We run arc welding cells in our own plants and repair the machines ourselves; cables caught on clamps and long repairs cost us most of our lost hours.
We need a floor-mounted six-axis arc welding robot arm, complete with wire feeder and torch.

1. Quantity and price: 1,000 arms a year, at a middle price for this class.
2. Reach: wrist centre at least 1,250 mm from the waist axis, with at least 300° of waist travel.
3. Load: 3 kg of tooling, torch included, its centre of mass 100 mm beyond the mounting face.
4. Speed: at least 130°/s on the three main joints and 300°/s on the three wrist joints.
5. Accuracy: return to a taught point within ±0.1 mm at the contact tip.
6. Welding: 300 A with 1.0 mm wire and shielding gas.
7. Access: the last 400 mm behind the wrist must pass a 160 mm gap between clamps. Nothing may hang loose between elbow and torch.
8. Footing: four M16 anchors on a 260 mm square. At most 150 kg, with feeder and torch.
9. Cabinet: ours stands apart. It has six 200 V servo amplifiers, a 24 V brake supply, a stop chain and two 24-pole plugs of size 6 B.
10. Power: the arm must not sink when power fails, and must start without re-zeroing after a month's shutdown.
11. Surroundings: two shifts a day in spatter, fume and grinding dust.
12. Collisions: a knock on the torch must stop the arm. A joint that overruns may spoil only cheap, replaceable parts.
13. Repairs: our fitters must change any motor or belt in the cell with hand tools, with the links left joined.
14. Maker: a machine builder with general machining, fabrication and assembly shops, and the usual outside foundries, forges, moulders, gear cutters, coaters and catalogue suppliers.

**Design reasoning**

**Where the links go**

The reach sets the lengths. I put the shoulder 150 mm ahead of the waist axis and 450 mm above the floor, make the lower arm 560 mm, and set the wrist 670 mm ahead of the elbow and 200 mm above it. Stretched out, that is 150 + 560 + √(670² + 200²) = 1,409 mm.

The steady load I size the drives by is the arm held out level. I estimate 15 kg for the lower arm, 22 kg for the elbow with its drives and feeder, 9 kg for the forearm, and 5 kg for wrist and tooling. The shoulder then holds 9.81 × (15 × 0.28 + 22 × 0.56 + 9 × 0.96 + 5 × 1.4) = 315 N m. The elbow holds 9.81 × (9 × 0.40 + 5 × 0.84) = 77 N m.

A parallel linkage could keep the elbow motor down at the shoulder. That motor weighs 3.6 kg, so carrying it costs 3.6 × 9.81 × 0.56 = 20 N m. This is too little to justify four more bearings and a shorter elbow range, so the motor sits on its own axis.

The lower arm stands on one side of the turning head's pillar, with the shoulder motor on the other. An arm with two cheeks would avoid twist, but needs a second bearing at each end and closes in the motors. The price of one side is about 36 kg × 9.81 × 0.17 m = 60 N m of steady twist in the lower arm.

**Getting the torch cable to the torch**

A cable strapped along the forearm is cheap, but it is what catches on clamps. I run it straight from a feeder behind the elbow, through the roll axis, and out between the two prongs of a fork. The way is 41 mm wide at the roll axis and 31 mm in the last spindle's bush, for a cable of 18 mm.

That hollow decides the wrist drives. Motors at the elbow would need concentric drive tubes round the cable and a thicker forearm. I lay both 0.7 kg wrist motors crosswise in the fork, about 0.41 m ahead of the elbow, where they cost it 1.4 × 9.81 × 0.41 = 5.6 N m.

The bend motor drives a strain wave reducer in one prong by belt. The twist motor's belt runs in the other prong to a bevel pair on the bend axis, then to a parallel shaft and a spur pair on the hollow spindle. A motor on the wrist itself would save the bevel pair, but it is 102 mm long and would stand beside the torch.

**Torque, joint by joint**

- Waist and shoulder each have the same drive: 0.9 kW, 5.4 N m, and a 121:1 cycloidal reducer. At 0.8 efficiency the motor gives 523 N m; the reducer limits this to 500, with a peak of 1,250.
- The elbow's 2.9 N m × 105 × 0.8 gives 244 N m, which I rate at 240, against 77 held level.
- With the torch level, the bend axis holds 3 × 9.81 × 0.242 = 7 N m of tooling and about 2 N m of wrist. It has 15 N m.
- Roll holds the same 9 N m and a little more, because the fork's belly hangs off its axis. It has 33.
- Tooling 40 mm off the twist axis asks 1.2 N m of the 6 available.

Crossed roller bearings carry roll, bend and twist. A ball bearing steadies the wrist in the second prong. The main cycloidal reducers contain their own angular-contact pairs.

Pilots centre the links on their reducers, and friction carries the torque. At the shoulder, twelve M8 screws at 25 kN hold 12 × 25 × 0.15 × 49 mm = 2,200 N m, against 1,250. A diamond pin only clocks the joint, so it cannot fight the pilot.

**Castings, plate and bar**

The moving links are hollow and need seats on several faces. At 1,000 a year I choose cored sand castings in A356. Pressure die casting needs costly tools and cannot form these closed hollows with plain steel cores; welded boxes bring seams and distortion. The patterns ask for 1.5° of draft and 3 mm of stock on fitted faces. The base is grey iron, because weight on the floor costs the drives nothing.

The lower arm is weakest at the mouth where its harness enters. I thicken the walls there and estimate 48 MPa at the waist's peak torque, against 55 to 60 MPa that the casting should endure. The steady twist adds to this, so it is close and needs a strain test. A break would drop 36 kg and most of the lower arm itself, so those walls must grow thicker still; how much has to be worked out with the twist counted in.

The rear and belt covers, motor plates and the feeder bracket are laser-cut steel; the side and fork covers are cast. Shafts and rings are turned. Motors, reducers, bevel gears, belts, bearings, feeder and torch sensor are bought.

**Cables, current and dirt**

The waist reducer stands on a pedestal in the middle of the base, so six flexible cables roll round that in a 25 mm sleeve, in a fold 171 mm high. A tray carries the upper run. The motor harness passes through the lower arm and loops behind the elbow. The welding conduit stays outside the lower arm in two guides, where it can be replaced without unplugging the harness.

Phenolic pieces insulate the feeder and torch from the arm. The copper torch neck has 90 mm² of section, so 300 A is 3.3 A/mm². Lip seals close the spindle's gear room and sealed bearings keep the bevel gears' grease off the belt. Each reducer has a grease inlet and outlet.

**Building and mending it**

The base takes its stop, cable tray and connector panel first, then the turning head with its reducer. Twelve screws from below close the waist before the base is anchored. Shoulder drive, lower arm, and elbow with its two drives follow. The neck goes on before the fork so that a straight key reaches its screws; the fork's four M8 then go in from the front. Wrist, wrist belts, covers, torch, feeder and conduit guides come last.

Main motors draw out with their input gears. The fitter must prop the link first and top up grease afterwards. The brake leaves with the motor, so shoulder and elbow each need a bolt-on locking bar that fits wherever the arm has stopped. The elbow's must hold the forearm dipped, with the elbow's own 22 kg about 0.11 m above the axis: 9.81 × √(7.8² + (22 × 0.11 + 14 × 0.2)²) = 92 N m. The shoulder's must hold that with the lower arm level: 92 + 9.81 × (15 × 0.28 + 36 × 0.56) = 331 N m. Wrist belts lie under the fork covers, and the roll belt behind a small rear cover. That last belt encircles the cable way, so the torch cable and the leads beside it must be drawn out before an endless belt can be changed. With a wrist or roll belt off, no brake holds its joint, so the torch must be propped.

**Check against the request**

1. Quantity: the processes suit 1,000 a year. Price: not costed, which must come before release.
2. Reach and waist travel: met, 1,409 mm against 1,250 and 340° against 300.
3. Load: met on holding torque at every joint, at worst 331 of 500 N m at the shoulder, 92 of 240 at the elbow and 9 of 15 at the bend.
4. Speed: met, 150, 160 and 170°/s on the main joints against 130; 340, 340 and 520°/s on the wrist against 300.
5. Accuracy: missed when twist reverses, otherwise to be tested, and the tightest target. The spur mesh has 0.06 mm of play at a radius of 27.6 mm. At the contact tip, 63 mm off the axis, that alone is 0.14 mm when twist reverses, so points should be approached from one side. The spindle needs a second, sprung gear beside its own, and a slightly longer wrist to hold it; halving the present gear's width would put its teeth at 1,400 × √2 = 1,980 MPa. The bevel pair stays unsprung, and 0.06 mm of play at its wheel's radius of 10.5 mm leaves 0.06 / 10.5 × 17 / 92 × 63 = 0.07 mm at the tip, so reversal must then be tested.
6. Welding: the current path isn't shown to bear 300 A. The brass nozzle seat has only 48 mm² at its gas holes, or 6.2 A/mm², and the torch cable's copper isn't specified; the heating of both must be worked out, then tested at 300 A. The tip takes 1.0 mm wire, for which the feeder's rolls must be ordered, and the feeder has a gas valve.
7. Access: met for the gap as drawn, 140 mm across the fork covers, with the wrist stops of point 12 still to find room. The cable is open for 53 mm between feeder and belt cover, enclosed from there to the fork, then lies between its prongs. With the sensor's lead on top, it arches up to 41 mm above the bend axis when the torch points down, and stands up to about 20 mm proud of the prongs. A guard must cover it there; whether it still snags is to be tested.
8. Footing and mass: met on the 260 mm square. The 136 kg drawn leaves 14 of the 150 for the thicker walls, sprung gear, cable guard and wrist stops, whose mass has to be worked out.
9. Cabinet: the two sockets match. The buyer must still say whether the amplifiers read these encoders and give 17 A at peak, and what supplies the feeder's 42 V, which comes in through the welding conduit.
10. Power: every motor has a brake. The shoulder's must hold 331 / 121 = 2.7 N m, which is to be tested. Two cells feed the encoders through diodes, and one can be changed while the other holds. A month takes 0.2 mA × 720 h = 144 mAh; the shutdown is to be tested.
11. Surroundings: seal and gear life are to be tested. I estimate about 1,400 MPa on the twist teeth at peak torque, above the 1,200 or so that the spindle's 42CrMo4 endures when surface-hardened, so that gear needs case-hardening steel.
12. Collisions: the torch sensor opens the stop chain; its response is to be tested. Overrun is missed in part. Waist, shoulder and elbow meet replaceable stops. Whether the castings outlast the shoulder's and elbow's buffers at full speed has to be worked out. The shoulder's forward buffer stands on an ear of the arm's hub and acts 115° from upright, with the elbow's axis still 450 − 560 × cos 65° = 213 mm above the floor and well beyond the sockets. On the arm's beam, near the backward buffer, it would act only at 173°, but the elbow touches the floor at 132°. This leaves 112° of forward travel. The wrist has no stops. There only the controller protects the arm; I did this to keep the head and wrist slim, but it can't stay. Each wrist joint needs a stop with a replaceable buffer, whose room within the 160 mm gap has to be worked out; twist turns 400°, so its stop must move part of the way with it.
13. Repairs: missed at the shoulder and elbow motors, because how their locking bars grip at any angle has still to be worked out. Every motor and belt comes out with the links joined. A new roll belt takes the extra work described above, and the roll motor may need it too, because its belt cover also encircles the cable; that has to be tried.
14. Maker: met with ordinary foundry, machine-shop and catalogue work.

The model that follows doesn't yet have the thicker walls at the arm's mouth, the two locking bars, the sprung gear of point 5, the cable guard of point 7, the harder gear of point 11 or the wrist stops of point 12. All of them hold up its release.

design.py (build123d, millimetres) builds the pieces and their assembly, and ends with product, the parts list, where each made piece names the folder of its shop programs. Its other words: bodies: what moves as one, the first standing still; joins: how the copies of a body hold; joints: a tree, each at 0 in the pose drawn; couples: gears, screws, belts and cables; cables: drawn only; order: each copy with the way it comes from, and how far; show: about six seconds of the product at work; stands: false if it is held, hung or bolted down; mounted: what a wall, door or bench holds; in_place: wound, tied or threaded where it sits; yearly: how many are made in a year; spec: the ratings, loads, sizes and flows of such a product; drives: what moves each axis; tools: tool points with their payload; unit: two parts of one bought reducer or screw; tolerances: datums, sizes and fits that matter, by piece. Part 1 of 5:

FILE: design.py
"""Six-axis arc welding robot with a hollow upper arm, wire feeder, shock sensor and torch."""
from collections import namedtuple
from functools import cache
from math import acos, atan2, cos, degrees, hypot, pi, radians, sin, sqrt, tan

from build123d import *


# ---- Axes: S waist, L shoulder, U elbow, R roll, B bend, T twist
L_X, L_Z = 150, 450
ARM_LENGTH, R_RISE, FORE_LENGTH, T_OFFSET = 560, 200, 670, 20
L_POSE, U_POSE = -30, 28

# ---- Shop sizes
DRAFT, STOCK, LEAD_IN, FIT = 1.5, 3, 0.5, 0.04  # FIT comes off a pilot's diameter
PRESS, FLAT, CAST_FIT, K7 = 0.02, 0.5, 0.2, 0.006  # CAST_FIT comes off a large pilot in a casting; K7 off a ball bearing's seat
PITCH = {3: 0.5, 4: 0.7, 5: 0.8, 6: 1, 8: 1.25, 10: 1.5, 12: 1.75}
CLEAR = {3: 3.4, 4: 4.5, 5: 5.5, 6: 6.6, 8: 9}
HEAD = {3: 5.5, 4: 7, 5: 8.5, 6: 10, 8: 13, 12: 18}  # ISO 4762
SUNK_HEAD = 8.96  # ISO 10642 M4
KEY = {3: 2.5, 4: 3, 5: 4, 6: 5, 8: 6, 12: 10}
WASHER = {3: (3.2, 9, 0.8), 5: (5.3, 10, 1), 6: (6.4, 11, 1.6), 8: (8.4, 15, 1.6)}  # ISO 7093, 7089, 7092 and 7092
DOWEL, DOWEL_L, DOWEL_ZONE = 4, {4: 12, 6: 16, 8: 20}, 0.03  # ISO 2338; the zone holds a round dowel's hole to its pilot
# The three hubs' dowels are diamond pins, shank p6 in H7, shut in between the floors of their two holes
DIAMOND_L, DIAMOND_LEAD, DIAMOND_PRESS = {6: (9.5, 8.5), 8: (11.5, 10.5)}, (1.6, 15), 0.015  # shank and head; the lead's length and angle
DIAMOND_LAND, DIAMOND_ANGLE = 1 / 4, 60  # a land's share of the diameter, and the angle between the flats beside it
GLAND_D, HARNESS_GLAND, GLAND_H, GLAND_THREAD, FINE = 25, 32, 24, 8, 1.5
GLAND_SIZES = {GLAND_D: (28, 20), HARNESS_GLAND: (36, 25)}  # across flats, bore
CORD, CORD_GROOVE, SEAL_W = 2, (2.7, 1.5), 7
BUSH, BUSH_COLLAR, BUSH_L = 7, 3, 9
STOP_D, STOP_H, STOP_FLOOR, STOP_SCREW, GREASE_NOTCH, GREASE_PLUG = 30, 22, 10, 12, 8, 6
MARK_W, NIP, TAKE_UP = 4, 0.1, 1  # NIP lets a lid or flange clamp a bearing's ring; TAKE_UP is the travel that a tight nut has left

# ---- Bought drives
Cycloid = namedtuple("Cycloid", "flange flange_t circle screw pilot pilot_h body body_h out out_h outer inner spread out_screw hub seal plate cup motor_z")
MAIN = Cycloid(200, 16, 186, 8, 130, 12, 160, 52, 140, 60, 53, 37, 17, 8, 30, 47, 10, 168, -30)
SMALL = Cycloid(136, 12, 124, 5, 76, 10, 100, 45, 88, 52, 34, 22, 21, 6, 25, 40, 8, 112, -25)
CASE_SCREWS, CLUSTER_ANGLE, GEAR_END, GEAR_D = 12, 32, 44, 18
Servo = namedtuple("Servo", "side corner flange_t circle screw pilot pilot_h body stator brake encoder shaft shaft_l plug")
MAIN_MOTOR = Servo(130, 164, 12, 145, 8, 110, 5, 100, 130, 160, 184, 19, 40, 20)
ELBOW_MOTOR = Servo(80, 104, 8, 90, 6, 70, 3, 76, 84, 112, 132, 16, 35, 14)
ROLL_MOTOR = Servo(60, 80, 6, 70, 4, 50, 3, 58, 66, 98, 116, 14, 30, 12)
WRIST_MOTOR = Servo(40, 53, 5, 46, 3, 30, 2.5, 40, 58, 86, 102, 8, 17, 0)

# ---- Base
FOOT, FOOT_T, ANCHOR_PITCH, ANCHOR_D, ANCHOR_SEAT = 300, 20, 260, 18, 32
BASE_R, BASE_TOP, BASE_FLOOR, LOOP_R = 146, 177, 14, (82, 133)
BOX_X, BOX_Y, BOX_TOP, BOX_WALL = -255, 94, 135, 14
S_SEAT, PEDESTAL_R, PILOT_DEPTH, HUB_WALL = 245, 68, 5, 27
PEDESTAL_TOP = S_SEAT - MAIN.out_h + PILOT_DEPTH + STOCK
S_STOP_X, S_STOP_Z, DOWELS, DOWEL_D = -172, 139, (196, 274), 8
STOP_PIN, STOP_SOCKET, STOP_SLEEVE, SLEEVE_BORE, KNOCK_OUT = 20, 32, 35, 19.5, 10
# The waist's grease drain falls from a well under the reducer to its plug, over the pedestal's hollow and under the tray's seat
DRAIN_ANGLE, DRAIN_Z, DRAIN_SLOPE, DRAIN_THREAD, DRAIN_PLUG, DRAIN_WELL, DRAIN_WAY = -120, 160, 4, 14, 10, 10, 10
# The six flex cables roll round the pedestal in a braided sleeve, in a fold 171 high; a tray bears the upper run
CLIP_ANGLE, HANGER_ANGLE, CLIP_R, CLIP_H, CLIP_SINK, HANGER_T, LOOP_D, LOOP_ANGLE, FOLD_L = 150, 135, 110, 20, 9, 4, 25, 44, 96
RIB_W, TRAY_Z, TRAY_T, TRAY_R, TRAY_HALF, TRAY_TURN, TRAY_SEAT = 40, 173, 3, (86, 127), 38, -8, (82, 127, -32, 32)
RAMP_X, RAMP_L, RAMP_ANGLE, TRAY_SCREWS = (79, 112), 16, 25, ((99, 12), (117, -12))  # the screws' places on the drain's rib
PANEL, PANEL_Z, PANEL_T, PANEL_SCREWS = (172, 118), 68, 4, (158, 104)
EARTH_AT, EARTH_SEAT = (66, 0, -20), 20
SOCKETS, SOCKET_CUT, SOCKET_SCREWS = ((30, -24), (30, 24)), (52, 35), (70, 32)  # size 6 B bulkhead housings
BOARD, BOARD_AT, BOARD_SCREWS, BOARD_T, STANDOFF = (52, 84), (-44, 0), (44, 76), 1.6, 12
BOARD_PLUG, CELL_X, CELL_Y, CELL_PEGS = (8, -36), 10, -20, ((-6, 2.75), (6, 49.25))

# ---- Turning head
HEAD_R, HEAD_BOTTOM, HEAD_TOP, WELL_R, WELL_FLOOR = 149, 180, 305, 101, S_SEAT + 30
BOSS_R, BOSS_FACE, BOSS_BACK, L_SEAT = 110, -142, -102, -128
HEEL_X, HEEL_Z, HEEL_R, HEEL_FLARE, GUSSET_BLEND = -13, HEAD_TOP - 9, 10, 50, 22  # the pillar's root is blended at its back and inside its gusset
HATCH_X, HATCH_Z, HATCH, HATCH_T, HATCH_SCREWS = -147, 312, (84, 146), 6, (56, 134)
HATCH_GLANDS = [(-10, y) for y in (-40, 2, 40)]
BOSS_HOLES, BOSS_HOLE_R, BOSS_SCREW = (22, -86), 105, (-52, -95)
TOP_LUG = [(180, 540, 6), (204, 520, 6), (215, 548, 6), (184, 562, 6)]
HOIST_Y, HOIST_Z, HOIST_THREAD, HOIST_DEPTH, HOIST_SEAT = 164, 258, 10, 15, 32  # for swivel hoist rings

# ---- Lower arm
ARM_PARTING, ARM_WALL = -170, 7
HUB_R, HUB_IN, HUB_FACE = 94, -154, -215
TOP_R, TOP_IN, TOP_FACE = 59, -129, -186
ARM_ROWS = [  # z, back, front, outer, inner
    (20, -80, 80, -208, -157), (60, -78, 73, -211, -156), (110, -70, 55, -212, -154), (165, -65, 40, -212, -149), (215, -64, 35, -212, -138),
    (275, -64, 35, -212, -131), (345, -64, 35, -212, -130), (415, -64, 36, -212, -130), (465, -60, 39, -203, -130), (510, -56, 48, -187, -131), (555, -52, 52, -181, -132)]
ARM_WALLS = [(36, 14), (24, 14), (19, 14), (18, 13), (13, 10), *[(ARM_WALL + 1, ARM_WALL)] * 4]  # sides and faces, from the second row up: stout round the mouth
GUIDE_X, GUIDE_Z, GUIDE_SCREWS = -15, (202, 409), 78
ARM_MOUTH, ARM_DRAINS, ARM_DRAIN_D = [(-7, 134, 30), (GUIDE_X, 210, 28)], ((-7, 120), (GUIDE_X, 215)), 8.5
LUG_THREAD, RIM_HOLE, RIM_HOLE_Y, RIM_HOLE_ANGLE = (42.5, -141, 223), (3, 4), -173, 59
ARM_STOPS, STOP_Y = ((-36, 172), (133, 51)), -146  # they meet the head 93 degrees back and 115 forward of upright
STOP_EAR = [(*ARM_STOPS[1], 20), (50, 52, 12), (60, -5, 12)]  # carries the forward stop beside the hub
U_RANGE, U_STOP, U_BUFFER, U_BUFFER_AT = (-135, 110), (29, -129, 468), (20, 12), (-140, 100)  # the elbow meets rubber 2 degrees past each end
CORE_HOLES, CORE_HOLE_D = [(GUIDE_X, -130, z) for z in (335, 395)], 36
# The harness leaves the arm's inner face under the barrel, where no part of the elbow passes, and loops to the elbow in a sheath 680 long
ARM_EXIT, ARM_EXIT_D, SHEATH_D, GROMMET_NOSE = (-5, -130, 462), 28, 20, 14
ELBOW_LOOP = ((-23, -51, 454),), ((-10, 13, -130), (-74, 59, -132), (-140, 73, -92), (-170, 55, -22), (-149, 20, 45), (-91, -10, 90))  # on the arm, on the elbow
GREASE_AT, GREASE_WALL = ((-14, HUB_FACE - 1, -24), (0, TOP_FACE - 1, ARM_LENGTH)), 18
BRIDGE, STRAP_T, STRAP_BEND = (92, 16, 4), 1.5, 1.5
GUIDE_D, GUIDE_GROOVE, GUIDE_BORE, GUIDE_L = 68, 58, 48, 28
WELD_CONDUIT, HARNESS_CONDUIT, RIB_PITCH, CUFF = 36, 33, 6, (45, 28)
GUIDE_Y, HOLDER_Y, HOLDER_SCREWS = HUB_FACE - BRIDGE[2] - GUIDE_GROOVE / 2, -194, 42

# ---- Elbow
U_SEAT, BARREL_R, BARREL_END, BAY_R = -110, 72, -24, 60
ARM_HUBS = ((0, HUB_R, HUB_IN, HUB_FACE, MAIN, L_SEAT), (ARM_LENGTH, TOP_R, TOP_IN, TOP_FACE, SMALL, U_SEAT))
ELBOW_BACK, ELBOW_FRONT, R_SEAT, SIDE_Y, SIDE_TOP = 16, 98, 100, -149, -200
ROLL_MOTOR_AT, ROLL_PLATE_T, ROLL_SLOTS, ADJUST = (81, 142), 5, [(u, v) for u in (-20, -3) for v in (-40, 40)], 3
ELBOW_RIM = [(-146, 83, 8), (-84, 63, -12), (-62, -30, 10), (20, -30, 10), (90, 83, -10), (*ROLL_MOTOR_AT, 48), (0, R_RISE, 82), (-85, 262, -20), (-146, 219, 8)]
ELBOW_ROOM = [(-123, 99, 12), (48, 99, 12), (*ROLL_MOTOR_AT, 37), (0, R_RISE, 70), (-85, 262, -32), (-123, 205, 12)]
REAR_RIM = [(-140, 84, 8), (56, 84, 8), (*ROLL_MOTOR_AT, 47), (0, R_RISE, 81), (-85, 262, -21), (-140, 219, 8)]
REAR_SCREWS = ((-141, 140), (-141, 210), (-128, 82), (45, 82), (121, 134), (53, 252), (-28, 269))
REAR_T, REAR_GLANDS = 6, [(-22, 106), (18, 103), (-72, 205)]
REAR_X, BELT_WINDOW, REAR_EARTH = ELBOW_BACK - REAR_T, 44, (-68, 145)
BELT_COVER_T, BELT_COVER_SCREWS = 3, ((-30, -42), (45, -45), (45, 45), (-30, 42))
BLOCK, BLOCK_AT, BLOCK_EARS, BLOCK_SCREWS = (24, 102, 14), (66, 151), (12, 128, 4), ((0, -58), (0, 58))
BLOCK_PLUG, PLUG_DEPTH, PLUG_GRIP, PLUG_PITCH, HARNESS_SOCKETS, CODE_GROOVE, CODE_PITCH = (19, 12), 6, 14, 18, (-25, 25), (1.4, 3), 2
PLUG_CODES = {"A": "harness power", "B": "harness signals", "C": "shock sensor", "D": "bend motor", "E": "twist motor", "F": "roll motor", "G": "elbow motor"}  # two behind, five in front
BELT_CASE, ROLL_PORT_X, ROLL_PORT_R = [(20, 130, 4), (116, 141, 4), (108, 163, 6), (54, 243, 4)], 88, 80.2
ROLL_PORT_ANGLES = (122, 40)  # grease inlet and outlet
SIDE_RIM = [(27, 87, 10), (73, 88, 10), (87, 102, 10), (87, 213, 10), (27, 215, 10)]
SIDE_CROWN = [(66, 97, 10), (77, 96, 10), (85, 105, 10), (85, 205, 10), (54, 197, 10)]
SIDE_SCREWS, SIDE_NOTCHES, SIDE_WINDOW = ((27, 87), (84, 95), (87, 213), (27, 215)), (-135, -45, 90, 135), (54.5, BLOCK_AT[1], 51, 104, 7)
SHELF_Z, SHELF_T, SHELF_BEND, SHELF_X, SHELF_Y, SHELF_LIP = 126, 5, 8, (-146, -4), (-125, -44), 28
LEG_END, LEG_SCREWS = 86, [(y, 99) for y in (-101, -78, -55)]
FEEDER_AT, FEEDER_PAD, FEEDER_SCREWS = (-75, -76), (130, 64, 8), (100, 42)
FEEDER_ENDS, FEEDER_MOTOR_AT = (-178, -46), (-135, 171)

# ---- Roll axis, along x from the elbow
ROLL_FLANGE, ROLL_BODY, ROLL_CIRCLE, ROLL_OUT, ROLL_OUT_CIRCLE, ROLL_IN, ROLL_IN_CIRCLE, ROLL_BORE = 152, 115, 136, 97, 80, 68, 58, 48
ROLL_FACE, ROLL_IN_X, ROLL_BELT_X = 113, 42, 30
RING_D, RING_X, RING_SPIGOT, RING_CIRCLE, RING_SCREWS = 146, (111, 121), 96, 132, 12
RING_PILOT = ROLL_OUT + 2 * FIT  # leaves room for the round dowel beside it
TUBE_D, TUBE_WALL, TUBE_L, TUBE_SEAT, TUBE_PRESS, RING_END = 45, 2, 118, 44, 0.09, 125
NECK_FLANGE, NECK_FLANGE_T, NECK_ROOT, NECK_END, NECK_WALL = 142, 7, 121, 328, 14
NECK_SPIGOT, PASSAGE, FORK_SCREWS = 52, 42, [(y, z) for y in (-30, 30) for z in (-12, 27)]

# ---- Fork, from the bend axis; widths from the middle plane
FORK_BACK = NECK_END - FORE_LENGTH
FORK_WALL, HEAD_POCKET, POCKET_R, DRIVER_WAY = 21, (16, 86), 6.5, (77, -20, 122)  # the way: width, floor, length
FORK_RIM = [(0, 0, 37), (-178, 313, -300), (-301, -15, 28), (-305, -55, 24), (-236, 121, 200)]
PRONG_IN, PRONG_SEAT, PRONG_FLOOR, PRONG_OUT, COVER_OUT, COVER_WALL, COVER_SEAT, BELT_Y = 39, 48, 50, 56, 70, 3.5, 62, 60.5
COVER_SCREWS = ((-253, -74), (-174, -66.5), (-108, -53.5), (-42, -40.5), (-48, 24.5), (-120, 13), (-281, 8), (-324, -30))
B_MOTOR_AT, T_MOTOR_AT = (-227.5, -48), (-286.5, -48)
LEAD_HOLES, LEAD_HOLE_D, BOOT_SQUEEZE = [(x, y, z) for (x, z), y in ((B_MOTOR_AT, 22), (T_MOTOR_AT, -22))], 16, 0.5
FORK_BORE, LEAD_R, LEAD_ANGLES, WRIST_SOCKET = 40, 14.5, (25, 50, 155, 130, 90), (10, 7, -70)
CABLE_BOW = (-50, 28)  # the torch cable arches over the bent wrist, and has 10 to spare when that is straight
PLATE, PLATE_T, PLATE_SLOTS = (50, -20, 43), 3, ((-13, 34), (13, 34))
BEND_FLANGE, BEND_BODY, BEND_CIRCLE, BEND_OUT, BEND_OUT_CIRCLE, BEND_FACE = 62, 50, 56, 40, 17, 27
Bearing = namedtuple("Bearing", "bore outside width")
TRUNNION_BEARING, SPINDLE_BEARING = Bearing(40, 52, 7), Bearing(50, 61, 5)
SHAFT_BEARING, PINION_BEARING, BEVEL_BEARING = Bearing(6, 15, 5), Bearing(8, 16, 5), Bearing(6, 19, 6)
BELT_PITCH, BELT_BACK, BELT_LAND = 3, 0.8, 0.38  # HTD 3M
Pulley = namedtuple("Pulley", "teeth belt bore hub hub_end screw screw_z screw_l flanges")  # the long wrist belts run between flanges at both ends
ROLL_PULLEY, ROLL_MOTOR_PULLEY = Pulley(80, 9, ROLL_BORE, 74, 14, 0, 0, 0, False), Pulley(50, 9, 14, 30, -16, 5, -11, 8, True)
BEND_PULLEY = Pulley(20, 6, 8, 16, -8, 3, 0, 4, True)
BEND_MOTOR_PULLEY = BEND_PULLEY._replace(screw_z=-6)
TWIST_PULLEY, TWIST_MOTOR_PULLEY = Pulley(52, 6, 6, 0, 0, 0, 0, 0, True), Pulley(16, 6, 8, 16, -8, 3, -6, 4, True)
PULLEY_SEAT, PULLEY_CIRCLE, PULLEY_WEB = 22, 15, (59.5, 62)  # the twist pulley's web is screwed to a flange of the bevel shaft
BEND_WALL, BEND_PORTS = 46, ((0, -16), (0, 16))  # the bend reducer's grease goes in and out through its end wall

# ---- Wrist and torch, along z from the bend axis
GAP, NEAR_CHEEK, FAR_CHEEK, CASE_R, CASE_TOP, CASE_FACE, CASE = 12.5, 29, 37, 33, -78, -130, (70, 74, 10)
GEAR_ROOM, GEAR_ROOM_Z, SEAL_D, SEAL_T, SEAL_Z, THROAT, BEVEL_ROOM, TRUNNION_CIRCLE = 58, -110, 47, 4, -100, 43, 26, 33
BEARING_Z, CAP_Y, CAP_T, HUB_WAY, DATUM_BORE = -128, 13.5, 3, 24.5, 8
LEG_R, WRIST_DRAIN, WRIST_PORT_Z, PORT_BOSS = 24, 18, -118, 6
LID_T, LID_BORE, LID_SCREWS, ROLLER_AT, ROLLER_D, CHEEK = 10, 56.5, (61, 38), (36, -70), 10, 6
LID_SPIGOT = BEARING_Z - CASE_FACE + NIP
MODULE, PINION_TEETH, GEAR_TEETH, BACKLASH, GEAR_Z = 0.6, 17, 92, 0.03, (-119, -111)  # BACKLASH comes off each gear; the mesh bears 0.08 of run-out and centre error
BEVEL_MODULE, BEVEL_TEETH, BEVEL_FACE, BEVEL_HUB, PRESSURE, GEAR_HUB = 1, (14, 21), 4.2, 10, radians(20), 8
SHAFT_Y = sqrt((MODULE * (PINION_TEETH + GEAR_TEETH) / 2) ** 2 - T_OFFSET**2)
SHAFT_SEATS, SHAFT_D, SHAFT_NECK, NECK_Z, WHEEL_L, WHEEL_SEAT, WHEEL_THREAD = (-110, -14), 12, 8, -28, 8, 5.6, 8
PINION_L, PINION_STEP, SHANK_D, SHANK_L, SHANK_PRESS, SHAFT_BORES = 10, 10, 7.5, 15, 0.03, (13.5, 12)
SHIM, WAVE_SPRING = 0.5, (12.6, 15.8, 1)  # the shims are picked to set the bevel gears' mesh
BEVEL_SEATS, BEVEL_END, BEVEL_PRESS, TRUNNION_END, TRUNNION_SEAT, TRUNNION_BORE, INPUT_END = (41.5, 49), 5, 0.015, 55, 51, 16, 65
SPINDLE_BORE, SPINDLE_TUBE, SPINDLE_TOP, SPINDLE_END, SPINDLE_SHOULDER = 34, 40, -84, -134, 53
FLANGE_D, FLANGE_Z, FLANGE_CIRCLE, DISC_T, DISC_SPIGOT = 56, -142, 44, 4, 3
DOWEL_R, DOWEL_ANGLE, TOOL_DOWEL_L, TOOL_DOWEL_IN = 21, 22.5, 16, 5
FLANGE_SEAL, FLANGE_RIM = (55, 63, 5), 3.5
MOUNT_FOOT, MOUNT_END, MOUNT_THREAD, MOUNT_BORE, NOTCH, STUD_L = 6, -172, 32, 26, 12, 12
SENSOR_TOP, MOUNT_KEY, NECK_KEY = -187, (5, 3.5), (4, 3.5)  # slots, wide and deep
SENSOR_D, SENSOR_END, HOLDER_D, HOLDER_END, HOLDER_STUD, CLAMP_Z = 64, -224, 33, -274, 24, -250
CORE_D, CORE_END, CORE_FLATS, CAP_HOLE = 25, -262, (22, 8), 5.2
JACKET_D, JACKET_WALL, JACKET_WAY, JACKET_SHORT, SKIRT = 17.2, 1, 17.5, 3, 6  # the jacket ends short of live metal, inside the cap and the insulator's skirt
HOLDER_TOP, COLLET_Z, COLLET_D, COLLET_L, COLLET_TAPER, SLIT, NECK_CORD = SENSOR_END - TAKE_UP, -211, 20, 12, 1 / 8, 2, 1.5
TORCH_D, TORCH_WALL, TORCH_START, TORCH_RUNS, TORCH_BEND, TORCH_R = 14, 2.5, -202, (160, 16), 40, 40
NOZZLE_D, NOZZLE_L, NOZZLE_THREAD, NOZZLE_Z = 21, 50, 16, 18
SEAT_SPIGOT, SEAT_D, SEAT_COLLAR, SEAT_THREAD, DIFFUSER, GAS_WAY, GAS_HOLES_Z = 8, 15, 4, 14, (11, 46), (6.5, 36), 34

# ---- Frames of the links and drives
NEAR, FAR, AHEAD, DOWN = Rot(90, 0, 0), Rot(-90, 0, 0), Plane.YZ.location, Rot(180, 0, 0)  # z toward -y, +y, +x, -z
ARM = Pos(L_X, 0, L_Z) * Rot(0, L_POSE, 0)
ELBOW = ARM * Pos(0, 0, ARM_LENGTH) * Rot(0, U_POSE, 0)
ROLL = ELBOW * Pos(0, 0, R_RISE) * AHEAD
FORK = ELBOW * Pos(FORE_LENGTH, 0, R_RISE)
TOOL = FORK * Pos(T_OFFSET, 0, 0)
S_DRIVE, L_DRIVE, U_DRIVE = Pos(0, 0, S_SEAT) * DOWN, Pos(L_X, L_SEAT, L_Z) * NEAR, ELBOW * Pos(0, U_SEAT, 0) * NEAR
S_OUTPUT, L_OUTPUT, U_OUTPUT = S_DRIVE * Rot(0, 0, DRAIN_ANGLE), ARM * Pos(0, L_SEAT, 0) * NEAR, ARM * Pos(0, U_SEAT, ARM_LENGTH) * NEAR
PANEL_FACE = Pos(BOX_X, 0, PANEL_Z) * Rot(0, 0, 180) * AHEAD
HATCH_FACE = Pos(HATCH_X, 0, HATCH_Z)
TORCH_TIP = Pos(-TORCH_R, 0, TORCH_START - TORCH_RUNS[0]) * Rot(0, TORCH_BEND, 0) * Pos(TORCH_R, 0, -TORCH_RUNS[1]) * DOWN
EARTH = PANEL_FACE * Pos(*EARTH_AT)
UP, UNDER = (Align.CENTER, Align.CENTER, Align.MIN), (Align.CENTER, Align.CENTER, Align.MAX)


# ---------------------------------------------------------------- Features
def near(x, y, z):
    return Pos(x, y, z) * NEAR


def far(x, y, z):
    return Pos(x, y, z) * FAR


def ahead(x, y=0, z=0):
    return Pos(x, y, z) * AHEAD


def lift(z):
    return Pos(0, 0, z)


def polar(r, angle):
    return r * cos(radians(angle)), r * sin(radians(angle))


def circle_of(d, count, start=0):
    return [polar(d / 2, start + 360 * k / count) for k in range(count)]


def corners_of(size, at=(0, 0)):
    return [(at[0] + i * size[0] / 2, at[1] + j * size[1] / 2) for i, j in ((-1, -1), (1, -1), (1, 1), (-1, 1))]


def clusters_of(unit):
    """Output screws of a cycloidal reducer: four between each two of its three crankshafts."""
    cluster = ((unit.outer, -unit.spread), (unit.outer, 0), (unit.outer, unit.spread), (unit.inner, 0))
    return [polar(r, CLUSTER_ANGLE + 120 * k + angle) for k in range(3) for r, angle in cluster]


def oblong(u0, u1, v0, v1, r):
    return [(u0 + r, v0 + r, r), (u1 - r, v0 + r, r), (u1 - r, v1 - r, r), (u0 + r, v1 - r, r)]


def inset(circles, by):
    return [(u, v, r - by) for u, v, r in circles]


def outline(circles):
    """The face inside a band laid anticlockwise round circles (u, v, r); a negative r is a hollow."""
    runs = []
    for (u, v, r), (p, q, s) in zip(circles, circles[1:] + circles[:1]):
        a = atan2(q - v, p - u) - acos((r - s) / hypot(p - u, q - v))
        runs.append((a, (u + r * cos(a), v + r * sin(a)), (p + s * cos(a), q + s * sin(a))))
    with BuildSketch() as shape:
        with BuildLine():
            for (a, start, end), (_, after, _) in zip(runs, runs[1:] + runs[:1]):
                Line(start, end)
                TangentArc(end, after, tangent=(-sin(a), cos(a)))
        make_face()
    return shape.face()


def pad(circles, height, edge=0, draft=DRAFT):
    """An outline raised with draft (lowered, if the height is negative), its far edge rounded."""
    with BuildPart() as block:
        extrude(outline(circles), height if height > 0 else -height, taper=draft)
        if edge:
            fillet(block.faces().sort_by(Axis.Z)[-1].edges(), edge)
        if height < 0:
            mirror(about=Plane.XY, mode=Mode.REPLACE)
    return block.part


def double_pad(circles, below, above, edge=0):
    """A pad on each side of the parting."""
    with BuildPart() as block:
        add([pad(circles, above, edge), pad(circles, -below, edge)])
    return block.part


def section_of(profile):
    """The face inside points (r, z) or (r, z, corner); a positive corner is a radius, a negative one a chamfer."""
    with BuildSketch() as section:
        with BuildLine():
            Polyline([point[:2] for point in profile], close=True)
        make_face()
        for r, z, size in (point for point in profile if len(point) == 3):
            (fillet if size > 0 else chamfer)(section.vertices().sort_by_distance((r, z))[0], abs(size))
    return section.face()


def turned(*profile):
    with BuildPart() as body:
        revolve(Plane.XZ * section_of(profile), Axis.Z)
    return body.part


def ring(bore, outside, z0, z1):
    return turned((bore / 2, z0), (outside / 2, z0), (outside / 2, z1), (bore / 2, z1))


def cut(*shapes):
    add(list(shapes), mode=Mode.SUBTRACT)


def holes(face, points, d, depth):
    """Flat-bottomed holes that go down from a face."""
    with Locations([face * Pos(*point) for point in points]):
        Cylinder(d / 2, depth, align=UNDER, mode=Mode.SUBTRACT)


def tapped(face, points, d, depth):
    """Blind threads; the core hole goes three pitches deeper and ends in the drill's point."""
    r, end = (d - PITCH[d]) / 2, -depth - 3 * PITCH[d]
    hole = turned((0, 0), (0, end - r * tan(radians(20))), (r, end), (r, -depth), (d / 2, -depth), (d / 2, 0))
    cut(*[face * Pos(*point) * hole for point in points])


def drilled(face, d, depth):
    """A blind hole that ends in the point of a twist drill."""
    cut(face * turned((0, 0), (0, -depth - d / 2 * tan(radians(31))), (d / 2, -depth), (d / 2, 0)))


def pilot_drill(d):
    return d - (0.2 if d < 13 else 0.5)


def reamed(face, d=DOWEL, depth=0):
    """A blind hole for half a dowel; the drill goes 1 deeper than the reamer."""
    depth = depth or DOWEL_L[d] / 2 + LEAD_IN
    holes(face, [(0, 0)], d, depth)
    holes(face, [(0, 0)], pilot_drill(d), depth + 1)


def notch(mark):
    cut(mark.face * slab([(mark.inner, 0, MARK_W / 2), (mark.outer, 0, MARK_W / 2)], -mark.depth, 1))


def seat(face, d, depth):
    """A pilot bore or bearing seat with its lead-in."""
    cut(face * turned((0, 0), (0, -depth), (d / 2, -depth), (d / 2, -LEAD_IN), (d / 2 + LEAD_IN, 0)))


def face_off(face, width, height, above=3 * STOCK):
    """Takes the stock off a face."""
    with Locations(face):
        Box(width, height, above, align=UP, mode=Mode.SUBTRACT)


def blended(body, shape, radius):
    """Two bodies as one, with a fillet where they meet."""
    with BuildPart() as both:
        add([body, shape])
        fillet(new_edges(body, shape, combined=both.part), radius)
    return both.part


def slab(circles, z0, z1):
    with BuildPart() as plate:
        extrude(lift(z0) * outline(circles), z1 - z0)
    return plate.part


def hexagon(across, z0, z1):
    with BuildPart() as prism:
        with BuildSketch(Plane.XY.offset(z0)):
            RegularPolygon(across / 2, 6, major_radius=False)
        extrude(amount=z1 - z0)
    return prism.part


def flat_on(d, z0, z1):
    """The flat on a shaft for a set screw or a hub."""
    with Locations((d - FLAT, 0, z0)):
        Box(d, d, z1 - z0, align=UP, mode=Mode.SUBTRACT)


@cache
def tooth_gap(teeth, module=MODULE):
    """The gap between two involute teeth of 20 degrees, on the x axis."""
    pitch = module * teeth / 2
    base, root, tip = pitch * cos(PRESSURE), pitch - 1.25 * module, pitch + 1.2 * module

    def flank(r):
        roll = acos(min(base / r, 1))
        return polar(r, degrees((pi * module / 2 + BACKLASH) / (2 * pitch) + tan(roll) - roll - tan(PRESSURE) + PRESSURE))

    with BuildSketch() as gap:
        with BuildLine():
            ThreePointArc(flank(max(base, root)), flank(pitch), flank(tip))
            if base > root:
                Line(flank(root), flank(base))
            mirror(about=Plane.XZ)
            for x, y in (flank(root), flank(tip)):
                Line((x, y), (x, -y))
        make_face()
    return gap.face()


def spur_teeth(teeth, z0, z1):
    extrude([lift(z0) * Rot(0, 0, 360 * k / teeth) * tooth_gap(teeth) for k in range(teeth)], z1 - z0, dir=(0, 0, 1), mode=Mode.SUBTRACT)


# ---------------------------------------------------------------- Dowels, zero marks, stops and ports
def hub_dowel(unit):
    """The pilot centres a link on its reducer and a diamond pin clocks it; x points away from the axis, z into the reducer."""
    return Rot(0, 0, CLUSTER_ANGLE + 2 * unit.spread) * Pos(unit.outer, 0, unit.out_h) * DOWN


def hoist_points():
    """Three threads round the centre of mass: one at each side of the turning head, one in its top lug."""
    (x0, z0, r), (x1, z1, _) = TOP_LUG[2:]
    lug = Pos(x0, BOSS_BACK + 2, z0) * Rot(0, degrees(atan2(z1 - z0, x0 - x1)), 0) * lift(r) * Rot(DRAFT, 0, 0) * Pos(-11, -17)
    return near(0, -HOIST_Y, HOIST_Z), far(0, HOIST_Y, HOIST_Z), lug


# Each dowel stands in a joint face, with an end in either part
RING_DOWEL, NECK_DOWEL = Pos(*polar(ROLL_OUT_CIRCLE / 2, DOWEL_ANGLE), ROLL_FACE), Pos(0, RING_CIRCLE / 2, RING_X[1])
FORK_DOWEL, BEND_DOWEL = Pos(0, 34, NECK_END), Pos(0, -15, BEND_FACE)
FLANGE_DOWEL, TOOL_DOWEL = Pos(*polar(DOWEL_R, DOWEL_ANGLE), SPINDLE_END), Pos(*polar(-DOWEL_R, DOWEL_ANGLE), FLANGE_Z - DISC_T)

# A key gauge enters both notches of an axis at its zero: lower arm upright, upper arm level, torch down
Mark = namedtuple("Mark", "face inner outer depth")
QUARTER, HALF = Rot(0, 0, 90), Rot(0, 0, 180)
S_MARKS = Mark(lift(BASE_TOP) * QUARTER, 126, BASE_R, 2), Mark(lift(HEAD_BOTTOM - 1) * QUARTER * DOWN, 136, 163, 4)
L_MARKS = Mark(near(L_X, BOSS_FACE, L_Z) * HALF, 97, BOSS_R, 2), Mark(far(0, HUB_IN, 0) * HALF, 79, HUB_R + 3, 2)
U_MARKS = Mark(far(0, TOP_IN, ARM_LENGTH) * HALF, 49, TOP_R + 3, 2), Mark(near(0, U_SEAT + SMALL.plate, 0) * HALF, 69, BARREL_R + 3, 3)
R_MARKS = Mark(ahead(R_SEAT, 0, R_RISE), 78, 86, 2.5), Mark(lift(RING_X[1]), RING_D / 2 - 0.5, RING_D / 2 + 3, 3)
B_MARKS = Mark(far(0, PRONG_OUT, 0) * QUARTER, 36, 40, PRONG_OUT - PRONG_IN + 1), Mark(far(0, FAR_CHEEK, 0) * QUARTER, 36, 46, 1.5)
T_MARKS = Mark(QUARTER * DOWN, 35, 40, 1), Mark(lift(FLANGE_Z) * QUARTER * DOWN, FLANGE_D / 2 + 0.5, FLANGE_D / 2 + 3, 3)

HOISTS, DRAIN_R = hoist_points(), hypot(*GREASE_AT[0][::2])
RIB, TRAY = Rot(0, 0, DRAIN_ANGLE), Rot(0, 0, DRAIN_ANGLE + TRAY_TURN) * lift(TRAY_Z)
DRAIN = RIB * Pos(BASE_R - 3, 0, DRAIN_Z) * Rot(0, DRAIN_SLOPE, 0) * AHEAD
DRAIN_L = (BASE_R - 3 - DRAIN_R) / cos(radians(DRAIN_SLOPE))
DRAIN_WELL_DEPTH = S_SEAT - MAIN.out_h - DRAIN_Z - DRAIN_L * sin(radians(DRAIN_SLOPE))
U_BUFFER_SEAT = lift(ARM_LENGTH) * Rot(0, U_RANGE[0] - 2, 0) * Pos(REAR_X - U_BUFFER[1], *U_BUFFER_AT)
U_BUFFER_FACE = U_BUFFER_SEAT * Rot(0, 0, DRAFT) * ahead(0.02)
STOP_SEATS, LUG_FACE = [far(*U_STOP), *[far(x, STOP_Y, z) for x, z in ARM_STOPS]], ahead(*LUG_THREAD)
RIM_FACE = Rot(0, RIM_HOLE_ANGLE, 0) * ahead(HUB_R, RIM_HOLE_Y)
ROLL_PORTS = [lift(ROLL_PORT_X) * Rot(0, 0, angle) * ahead(ROLL_PORT_R) for angle in ROLL_PORT_ANGLES]
# The spur gears' room has an inlet and an outlet, one on either side of the mesh; the bevel gears' has an inlet, and its drain above
WRIST_PORTS = far(T_OFFSET, FAR_CHEEK, WRIST_PORT_Z), ahead(T_OFFSET - FAR_CHEEK, 0, WRIST_PORT_Z) * DOWN, ahead(0.7 - LEG_R, SHAFT_Y) * DOWN
LEG_TOP, POCKET_FLOOR = Pos(0, SHAFT_Y, LEG_R), Pos(FORK_BACK + FORK_WALL + HEAD_POCKET[0] / 2, 0, DRIVER_WAY[1])


# ---------------------------------------------------------------- Castings
# Each has a skin with stock on the faces that fit, and a room that its cores leave, prints included.
def base_skin():
    with BuildPart() as skin:
        drum = turned((0, -STOCK), (BASE_R, -STOCK), (BASE_R - 5, BASE_TOP, 3), (0, BASE_TOP))
        add(blended(drum, lift(-STOCK) * pad(oblong(BOX_X - 6, -80, -BOX_Y, BOX_Y, 10), BOX_TOP + STOCK, 5), 6))
        add(lift(-STOCK) * pad(oblong(-FOOT / 2, FOOT / 2, -FOOT / 2, FOOT / 2, 16), FOOT_T + STOCK + 2, 3))
        add(turned((0, BASE_TOP - 1), (LOOP_R[0] + 2, BASE_TOP - 1), (LOOP_R[0], PEDESTAL_TOP), (0, PEDESTAL_TOP)))
        add(Pos(S_STOP_X, 0, BOX_TOP) * turned((0, -1), (19, -1), (18, 2 * STOCK, 2), (0, 2 * STOCK)))
    return skin.part


def base_room():
    """The hollow of the pedestal, the ring in which the harness loops, and the connector box."""
    top, roof = PEDESTAL_TOP, S_SEAT - MAIN.out_h - HUB_WALL - 2
    with BuildPart() as room:
        add(turned((0, -40), (PEDESTAL_R + 2, -40), (PEDESTAL_R + 4, -STOCK), (PEDESTAL_R, roof, 5), (0, roof)))
        add(turned((0, top), (LOOP_R[0] - 2, top, 2), (LOOP_R[0] + 2, BASE_FLOOR, 6), (LOOP_R[1] + 2, BASE_FLOOR, 6), (LOOP_R[1] - 3, BASE_TOP + 30), (0, BASE_TOP + 30)))
        extrude(ahead(BOX_X - 20) * outline(oblong(BOX_WALL - BOX_Y + 2, BOX_Y - BOX_WALL - 2, BASE_FLOOR + 2, BOX_TOP - BOX_WALL, 24)), -BOX_X - 70)
        cut(EARTH * slab([(0, 0, 9), (18, 0, 9)], -22, 2))
        extrude(RIB * ahead(LOOP_R[0] - 7) * outline(oblong(-RIB_W / 2, RIB_W / 2, DRAIN_Z - 14, TRAY_Z + STOCK, 3)), BASE_R - LOOP_R[0], mode=Mode.SUBTRACT)  # the grease drain bridges the ring
        cut(Pos(S_STOP_X, 0, S_STOP_Z) * turned((0, 0), (0, -STOP_SOCKET - 5), (20, -STOP_SOCKET - 5, 3), (22, 0)))
    return room.part


def make_base():
    floor = S_SEAT - MAIN.out_h
    with BuildPart() as base:
        add(base_skin())
        cut(base_room())
        face_off(DOWN, 600, 400)
        face_off(lift(floor + PILOT_DEPTH), 170, 170)
        seat(lift(floor + PILOT_DEPTH), MAIN.out, PILOT_DEPTH)
        holes(lift(floor), [(x, -y) for x, y in clusters_of(MAIN)], CLEAR[8], floor)
        holes(lift(floor - HUB_WALL), [(x, -y) for x, y in clusters_of(MAIN)], WASHER[8][1] + 1.5, 10)
        holes(lift(FOOT_T + 10), corners_of((ANCHOR_PITCH, ANCHOR_PITCH)), ANCHOR_SEAT, 10)
        holes(lift(FOOT_T), corners_of((ANCHOR_PITCH, ANCHOR_PITCH)), ANCHOR_D, FOOT_T)  # M16 anchors
        holes(lift(FOOT_T + 4), corners_of(DOWELS), DOWEL_D, FOOT_T + 4)
        face_off(Pos(S_STOP_X, 0, S_STOP_Z), 44, 44)
        seat(Pos(S_STOP_X, 0, S_STOP_Z), STOP_PIN, 1)
        reamed(Pos(S_STOP_X, 0, S_STOP_Z), STOP_PIN, STOP_SOCKET - 1)
        holes(lift(S_STOP_Z), [(S_STOP_X, 0)], KNOCK_OUT, STOP_SOCKET + 6)
        reamed(S_OUTPUT * hub_dowel(MAIN), MAIN.out_screw)
        holes(lift(floor), [polar(DRAIN_R, DRAIN_ANGLE)], DRAIN_WELL, DRAIN_WELL_DEPTH)
        drilled(DRAIN, DRAIN_WAY, DRAIN_L)
        drilled(DRAIN, DRAIN_THREAD - FINE, DRAIN_PLUG + 3 + 3 * FINE)
        holes(DRAIN, [(0, 0)], DRAIN_THREAD, DRAIN_PLUG + 3)
        holes(lift(CLIP_SINK), [polar(CLIP_R, CLIP_ANGLE)], HEAD[5] + 1.5, CLIP_SINK)
        holes(lift(BASE_FLOOR), [polar(CLIP_R, CLIP_ANGLE)], CLEAR[5], BASE_FLOOR)
        cut(RIB * slab(oblong(*TRAY_SEAT, 10), TRAY_Z, TRAY_Z + 2 * STOCK))
        tapped(RIB * lift(TRAY_Z), TRAY_SCREWS, 4, 9)
        notch(S_MARKS[0])
        holes(EARTH * lift(STOCK), [(0, 0)], EARTH_SEAT, STOCK)
        tapped(EARTH, [(0, 0)], 5, 11)
        face_off(PANEL_FACE, 220, 160)
        tapped(PANEL_FACE, corners_of(PANEL_SCREWS), 5, 11)
    return base.part


def pylon(wall):
    """The shoulder's pillar: a waisted cheek at the arm's side that fills out to a gusset at the middle."""
    with BuildPart() as body:
        for y, full in ((BOSS_FACE, 0), (-100, 0.5), (-55, 0.8), (0, 1)):
            side = [(L_X, L_Z, BOSS_R + 4 * full), (16 - 5 * full, 378, 28 + full), (4 - 6 * full, 250 - 6 * full, 18),
                    (40 + 70 * full, 250 - 8 * full, 18), (80 + 44 * full, 292 - 8 * full, 28), (140 + 56 * full, 308 - 3 * full, -28)]
            if not wall:  # the heel leads the back into the wall of the motor well
                r = HEEL_R + HEEL_FLARE * full
                x, z = HEEL_X - 6 * full - r, HEEL_Z + 12 * full
                side[2:2] = (x, z + r, -r), (x, z - 12, 10)
            add(near(0, y, 0) * outline(inset(side, wall)))
        loft()
        if wall:
            split(bisect_by=Plane.XZ.offset(-BOSS_BACK), keep=Keep.BOTTOM)
            split(bisect_by=Plane.XY.offset(HEAD_TOP + 1))
            fillet(body.faces().sort_by(Axis.Z)[0].edges().sort_by(Axis.X)[-1], GUSSET_BLEND)
        else:
            fillet(body.faces().sort_by(Axis.Y)[0].edges(), 3)
    return body.part


def head_skin():
    with BuildPart() as skin:
        add(turned((0, HEAD_BOTTOM - 8), (HEAD_R + 9, HEAD_BOTTOM + 1, 3), (HEAD_R + 9, 204, 3), (HEAD_R, 208, 4), (HEAD_R, HEAD_TOP - 3, 18), (0, HEAD_TOP + 5)))
        add(pylon(0))
        add(near(0, BOSS_BACK + 2, 0) * pad(TOP_LUG, 40, 3))
        add([face * turned((0, -22), (HOIST_SEAT / 2 + 1, -22), (HOIST_SEAT / 2 - 1, 2, 1.5), (0, 2)) for face in HOISTS[:2]])
        add(NEAR * double_pad(oblong(HATCH_X - 47, -90, 218, HATCH_Z + 6, 9), 79, 79, 5))  # harness box
        add(NEAR * double_pad([(159, 165, 6), (182, 165, 6), (182, 190, 6), (146, 240, 4), (146, 192, 4)], 13, 13, 3))  # waist stop
        add(NEAR * double_pad([(148, 188, 5), (178, 188, 5), (147, 226, 5)], 28, 28, 3))  # its gusset
    return skin.part


def head_room():
    """Cable ring, motor well, harness box, and the open side in which the shoulder motor lies."""
    bore, under = MAIN.cup / 2 - STOCK, S_SEAT + MAIN.plate - STOCK
    with BuildPart() as room:
        add(turned((0, 140), (HEAD_R - 9, 148), (HEAD_R - 9, HEAD_TOP - 12, 10), (WELL_R + 8, HEAD_TOP - 11, 10), (WELL_R + 8, under, 3), (bore, under),
                   (bore, WELL_FLOOR), (WELL_R, WELL_FLOOR, 3), (WELL_R, 436), (0, 442)))
        add(NEAR * double_pad(oblong(HATCH_X - 36, HATCH_X + 35, 228, HATCH_Z + 36, 10), 59, 59, 7))
        add(pylon(11))
        with BuildPart() as cheek:
            add(NEAR * pad(oblong(-50, 295, 300, 600, 20), 110))
            extrude(ahead(-60) * outline([(BOSS_BACK + 70, 450, 70), (30, 335, 20), (30, 640, 20), (BOSS_BACK + 20, 640, 20)]), 400, mode=Mode.INTERSECT)
        add(near(L_X, BOSS_BACK + 5, L_Z) * turned((0, 0), (bore, 0), (bore - 2, 75), (0, 75)))
    return room.part


def make_turning_head():
    waist, boss = lift(S_SEAT + MAIN.plate) * DOWN, near(L_X, BOSS_FACE, L_Z)
    shoulder = near(L_X, L_SEAT + MAIN.plate, L_Z)
    with BuildPart() as head:
        add(head_skin())
        cut(head_room())
        holes(waist * lift(10), [(0, 0)], 2 * WELL_R + 24, 10)
        holes(boss * lift(5), [(0, 0)], MAIN.flange + 1, L_SEAT + MAIN.plate - BOSS_FACE + 5)
        for face, wall in ((waist, WELL_FLOOR - S_SEAT - MAIN.plate), (shoulder, BOSS_BACK - L_SEAT - MAIN.plate)):
            seat(face, MAIN.cup, wall + 1)
            holes(face, circle_of(MAIN.circle, CASE_SCREWS), MAIN.screw, wall + 2)
        holes(boss, [polar(BOSS_HOLE_R, angle) for angle in BOSS_HOLES], 4, 8)  # for the calibration pins
        tapped(boss, [BOSS_SCREW], 6, 12)
        for face in HOISTS[:2]:
            face_off(face, HOIST_SEAT + 2, HOIST_SEAT + 2)
        for face in HOISTS:
            tapped(face, [(0, 0)], HOIST_THREAD, HOIST_DEPTH)
        notch(S_MARKS[1])
        notch(L_MARKS[0])
        face_off(HATCH_FACE, 130, 180)
        tapped(HATCH_FACE, corners_of(HATCH_SCREWS), 5, 12)
    return head.part


def beam():
    """The lower arm between its hubs: rounded sections that lean in from the parting."""
    with BuildPart() as body:
        for z, x0, x1, outer, inner in ARM_ROWS:
            y0, y1, r = outer + 6, inner - 6, 6
            a, b = (ARM_PARTING - y0) / 20, (y1 - ARM_PARTING) / 20
            add(lift(z) * outline([(x0 + r + a, y0, r), (x1 - r - a, y0, r), (x1 - r, ARM_PARTING, r), (x1 - r - b, y1, r), (x0 + r + b, y1, r), (x0 + r, ARM_PARTING, r)]))
        loft()
    return body.part

def guide_points():
    return [(GUIDE_X + side * GUIDE_SCREWS / 2, z) for z in GUIDE_Z for side in (-1, 1)]


def arm_skin():
    parting = near(0, ARM_PARTING, 0)
    with BuildPart() as skin:
        add(beam())
        for z, r, inner, outer, bevel in ((0, HUB_R, HUB_IN, HUB_FACE, 10), (ARM_LENGTH, TOP_R, TOP_IN, TOP_FACE, 3)):
            low, high = ARM_PARTING - inner - STOCK, ARM_PARTING - outer
            add(parting * Pos(0, z) * turned((0, low), (r + low / 35, low), (r, 0), (r - high / 70, high / 2, 12), (r - bevel, high + 1, 3), (0, high + 1)))
        for x, z in guide_points():
            add(near(x, -200, z) * pad(oblong(-8, 8, -13, 13, 3), -200 - HUB_FACE + 2))
        add(parting * double_pad(STOP_EAR, 15, 30, 2))
        for x, z in ARM_STOPS:
            add(far(x, STOP_Y, z) * turned((0, -14), (16, -14), (15, 0), (0, 0)))
            cut(far(x, STOP_Y, z) * turned((0, 0), (16, 0), (19, 10), (0, 10)))
        add(parting * double_pad(oblong(24, 43, 214, 238, 5), 38, 4, 3))  # lug on the front
        add(parting * double_pad(centred((2 * STOP_SCREW, 2 * STOP_SCREW), 11.5, U_STOP[::2]), U_STOP[1] - ARM_PARTING, 4))
        add(U_BUFFER_SEAT * near(0, ARM_PARTING - U_BUFFER_AT[0], 0) * double_pad([(-2.2, 10, 3), (-20, 6, 3), (-2.2, -16, 3)], U_STOP[1] - ARM_PARTING, 4))
    return skin.part


def arm_room():
    """The hollow through which the harness runs, its mouth above the hub, its exit, two core holes and the hubs' recesses with their grease pockets."""
    with BuildPart() as room:
        for (z, back, front, outer, inner), (side, face) in zip(ARM_ROWS[1:], ARM_WALLS):
            add(lift(z) * outline(oblong(back + side, front - side, outer + face, inner - face, 6)))
        loft()
        with Locations((0, ARM_PARTING, 98)):
            Box(300, 200, 396, align=UP, mode=Mode.INTERSECT)
        for x, z in guide_points()[2:]:
            cut(far(x, HUB_FACE, z) * pad(oblong(-10, 10, -12, 12, 5), 26, 3))
        for x, z in ARM_STOPS:
            cut(near(x, STOP_Y, z) * turned((0, -10), (15, -10), (14, HUB_WALL, 6), (0, HUB_WALL)))
        cut(near(*U_STOP) * turned((0, 0), (14, 0), (13, HUB_WALL + 8, 4), (0, HUB_WALL + 8)))
        add(near(0, -182, 0) * pad(ARM_MOUTH, 55))
        for point, d in [*[(point, CORE_HOLE_D) for point in CORE_HOLES], (ARM_EXIT, ARM_EXIT_D)]:
            add(far(*point) * turned((0, -20), (d / 2, -20), (d / 2, -2), (d / 2 - 1, 25), (0, 25)))
        for z, _, _, _, unit, seat_y in ARM_HUBS:
            add(far(0, seat_y - unit.out_h + STOCK, z) * turned((0, 0), (unit.out / 2 - STOCK - 1, 0, 4), (unit.out / 2 - STOCK - 1, 33), (unit.out / 2 - STOCK - 3, 65), (0, 65)))
        for point in GREASE_AT:
            add(far(*point) * turned((0, GREASE_WALL), (9, GREASE_WALL, 2), (10, HUB_WALL + 8), (0, HUB_WALL + 8)))
    return room.part


def make_lower_arm():
    with BuildPart() as arm:
        add(arm_skin())
        cut(arm_room())
        for z, r, inner, outer, unit, seat_y in ARM_HUBS:
            mouth = seat_y - unit.out_h + PILOT_DEPTH
            holes(far(0, inner + 6, z), [(0, 0)], 2 * r + 4, 6)
            holes(far(0, inner, z), [(0, 0)], unit.body + 4, inner - mouth)
            seat(far(0, mouth, z), unit.out, PILOT_DEPTH)
            holes(near(0, outer - 5, z), clusters_of(unit), WASHER[unit.out_screw][1] + 1.5, 5)
            holes(near(0, outer, z), clusters_of(unit), CLEAR[unit.out_screw], HUB_WALL + 1)
            reamed(near(0, seat_y, z) * hub_dowel(unit), unit.out_screw)
        for point in GREASE_AT:
            holes(near(*point), [(0, 0)], 6, GREASE_WALL)
        for x, z in guide_points():
            face_off(near(x, HUB_FACE, z), 20, 30)
        tapped(near(0, HUB_FACE, 0), guide_points(), 6, 14)
        for face in STOP_SEATS:
            tapped(face, [(0, 0)], STOP_SCREW, HUB_WALL - 4)
        holes(near(0, -182, 0), ARM_DRAINS, ARM_DRAIN_D, 60)  # dirt falls out of the mouth by these
        tapped(LUG_FACE, [(0, 0)], 5, 8)
        drilled(RIM_FACE, *RIM_HOLE)
        tapped(U_BUFFER_FACE, [(0, 0)], 6, 10)
        notch(L_MARKS[1])
        notch(U_MARKS[0])
    return arm.part


def elbow_skin():
    parting = ahead(ELBOW_BACK - STOCK)
    with BuildPart() as skin:
        add(parting * pad(ELBOW_RIM, ELBOW_FRONT - ELBOW_BACK + STOCK, 5))
        with BuildSketch(Plane.XZ.offset(72)):  # bevel under the side box
            Polygon((72, 70), (104, 70), (104, 102), align=None)
        extrude(amount=100, mode=Mode.SUBTRACT)
        with BuildSketch(Plane.XZ):  # the front falls back toward the barrel
            Polygon((74, -50), (104, -50), (104, 135), (86, 0), align=None)
            fillet(vertices().sort_by_distance((86, 0))[0], 400)
        extrude(amount=200, both=True, mode=Mode.SUBTRACT)
        with BuildPart():
            extrude(NEAR * outline([(0, 0, BARREL_R), (ELBOW_BACK - STOCK, 0, BARREL_R + 0.5)]), 120)
            add(parting * double_pad(oblong(U_SEAT + SMALL.plate - 5, BARREL_END + 6, -90, 90, 6), 95, 80), mode=Mode.INTERSECT)
        add(ahead(ELBOW_FRONT - 4, 0, R_RISE) * turned((0, 0), (ROLL_FLANGE / 2 + 1, 0), (ROLL_FLANGE / 2, 6 + STOCK), (0, 6 + STOCK)))
        add(ahead(ELBOW_FRONT - 1) * pad(BELT_CASE, 2.8))  # the front stands proud over the roll belt
    return skin.part


def elbow_room():
    """The roll belt's room and the bay of the elbow motor."""
    with BuildPart() as room:
        add(ahead(ELBOW_BACK - STOCK) * double_pad(ELBOW_ROOM, 30, 68, 6))
        add(ahead(0, 0, R_RISE) * turned((0, 70), (ROLL_BODY / 2 - 2, 70), (ROLL_BODY / 2 - 4, 130), (0, 130)))
        add(far(0, U_SEAT - SMALL.motor_z + 1, 0) * turned((0, 0), (BAY_R, 0, 3), (BAY_R, 70), (0, 70)))
        add(near(ELBOW_BACK - STOCK, -80, 0) * turned((0, 0), (39, 0), (39, 52), (0, 55)))
        add(ahead(ELBOW_BACK - STOCK) * double_pad(oblong(BARREL_END, 100, -95, BAY_R + 6, 10), 100, 56, 6))
    return room.part


def make_elbow_housing():
    elbow, roll, side = near(0, U_SEAT + SMALL.plate, 0), ahead(R_SEAT, 0, R_RISE), near(0, SIDE_Y, 0)
    with BuildPart() as housing:
        add(elbow_skin())
        cut(elbow_room())
        face_off(elbow * Pos(6, 0), 170, 2 * BARREL_R + 3)
        seat(elbow, SMALL.cup, 20)
        tapped(elbow, circle_of(SMALL.circle, CASE_SCREWS, 15), SMALL.screw, 12)
        face_off(roll, 170, 170)
        seat(roll, ROLL_BODY, 24)
        tapped(roll, circle_of(ROLL_CIRCLE, 8, 22.5), 5, 13)
        face_off(ahead(ELBOW_BACK, 0, 194) * DOWN, 400, 240)
        tapped(ahead(ELBOW_BACK) * DOWN, [(y, -z) for y, z in REAR_SCREWS], 5, 12)
        face_off(side * Pos(50, 150), 130, 200)
        with BuildSketch(Plane(side * Pos(*SIDE_WINDOW[:2]))):
            RectangleRounded(*SIDE_WINDOW[2:])
        extrude(amount=-18, mode=Mode.SUBTRACT)
        tapped(side, [*SIDE_SCREWS, *block_points()], 4, 9)
        for port in ROLL_PORTS:
            for d, depth in ((6, 8), (5, ROLL_PORT_R - ROLL_BODY / 2 + 1)):
                holes(ahead(0, 0, R_RISE) * port, [(0, 0)], d, depth)
        notch(U_MARKS[1])
        notch(R_MARKS[0])
    return housing.part


def side_cover_skin():
    """A hood; z is the height over its joint face."""
    height = SIDE_Y - SIDE_TOP
    with BuildPart() as skin:
        loft([lift(-2) * outline(SIDE_RIM), lift(height) * outline(SIDE_CROWN)])
        fillet(skin.faces().sort_by(Axis.Z)[-1].edges(), 6)
    return skin.part


def side_cover_room():
    height = SIDE_Y - SIDE_TOP
    with BuildPart() as room:
        loft([lift(-2) * outline(inset(SIDE_RIM, 5)), lift(height) * outline(inset(SIDE_CROWN, 5))])
        split(bisect_by=Plane.XY.offset(height - 4), keep=Keep.BOTTOM)
        fillet(room.faces().sort_by(Axis.Z)[-1].edges(), 3)
        cut(*[Pos(*point) * turned((0, -2), (7.5, -2), (9, height), (0, height)) for point in SIDE_SCREWS])
        add(lift(-2) * pad(inset(SIDE_RIM, 3), -20))
    return room.part
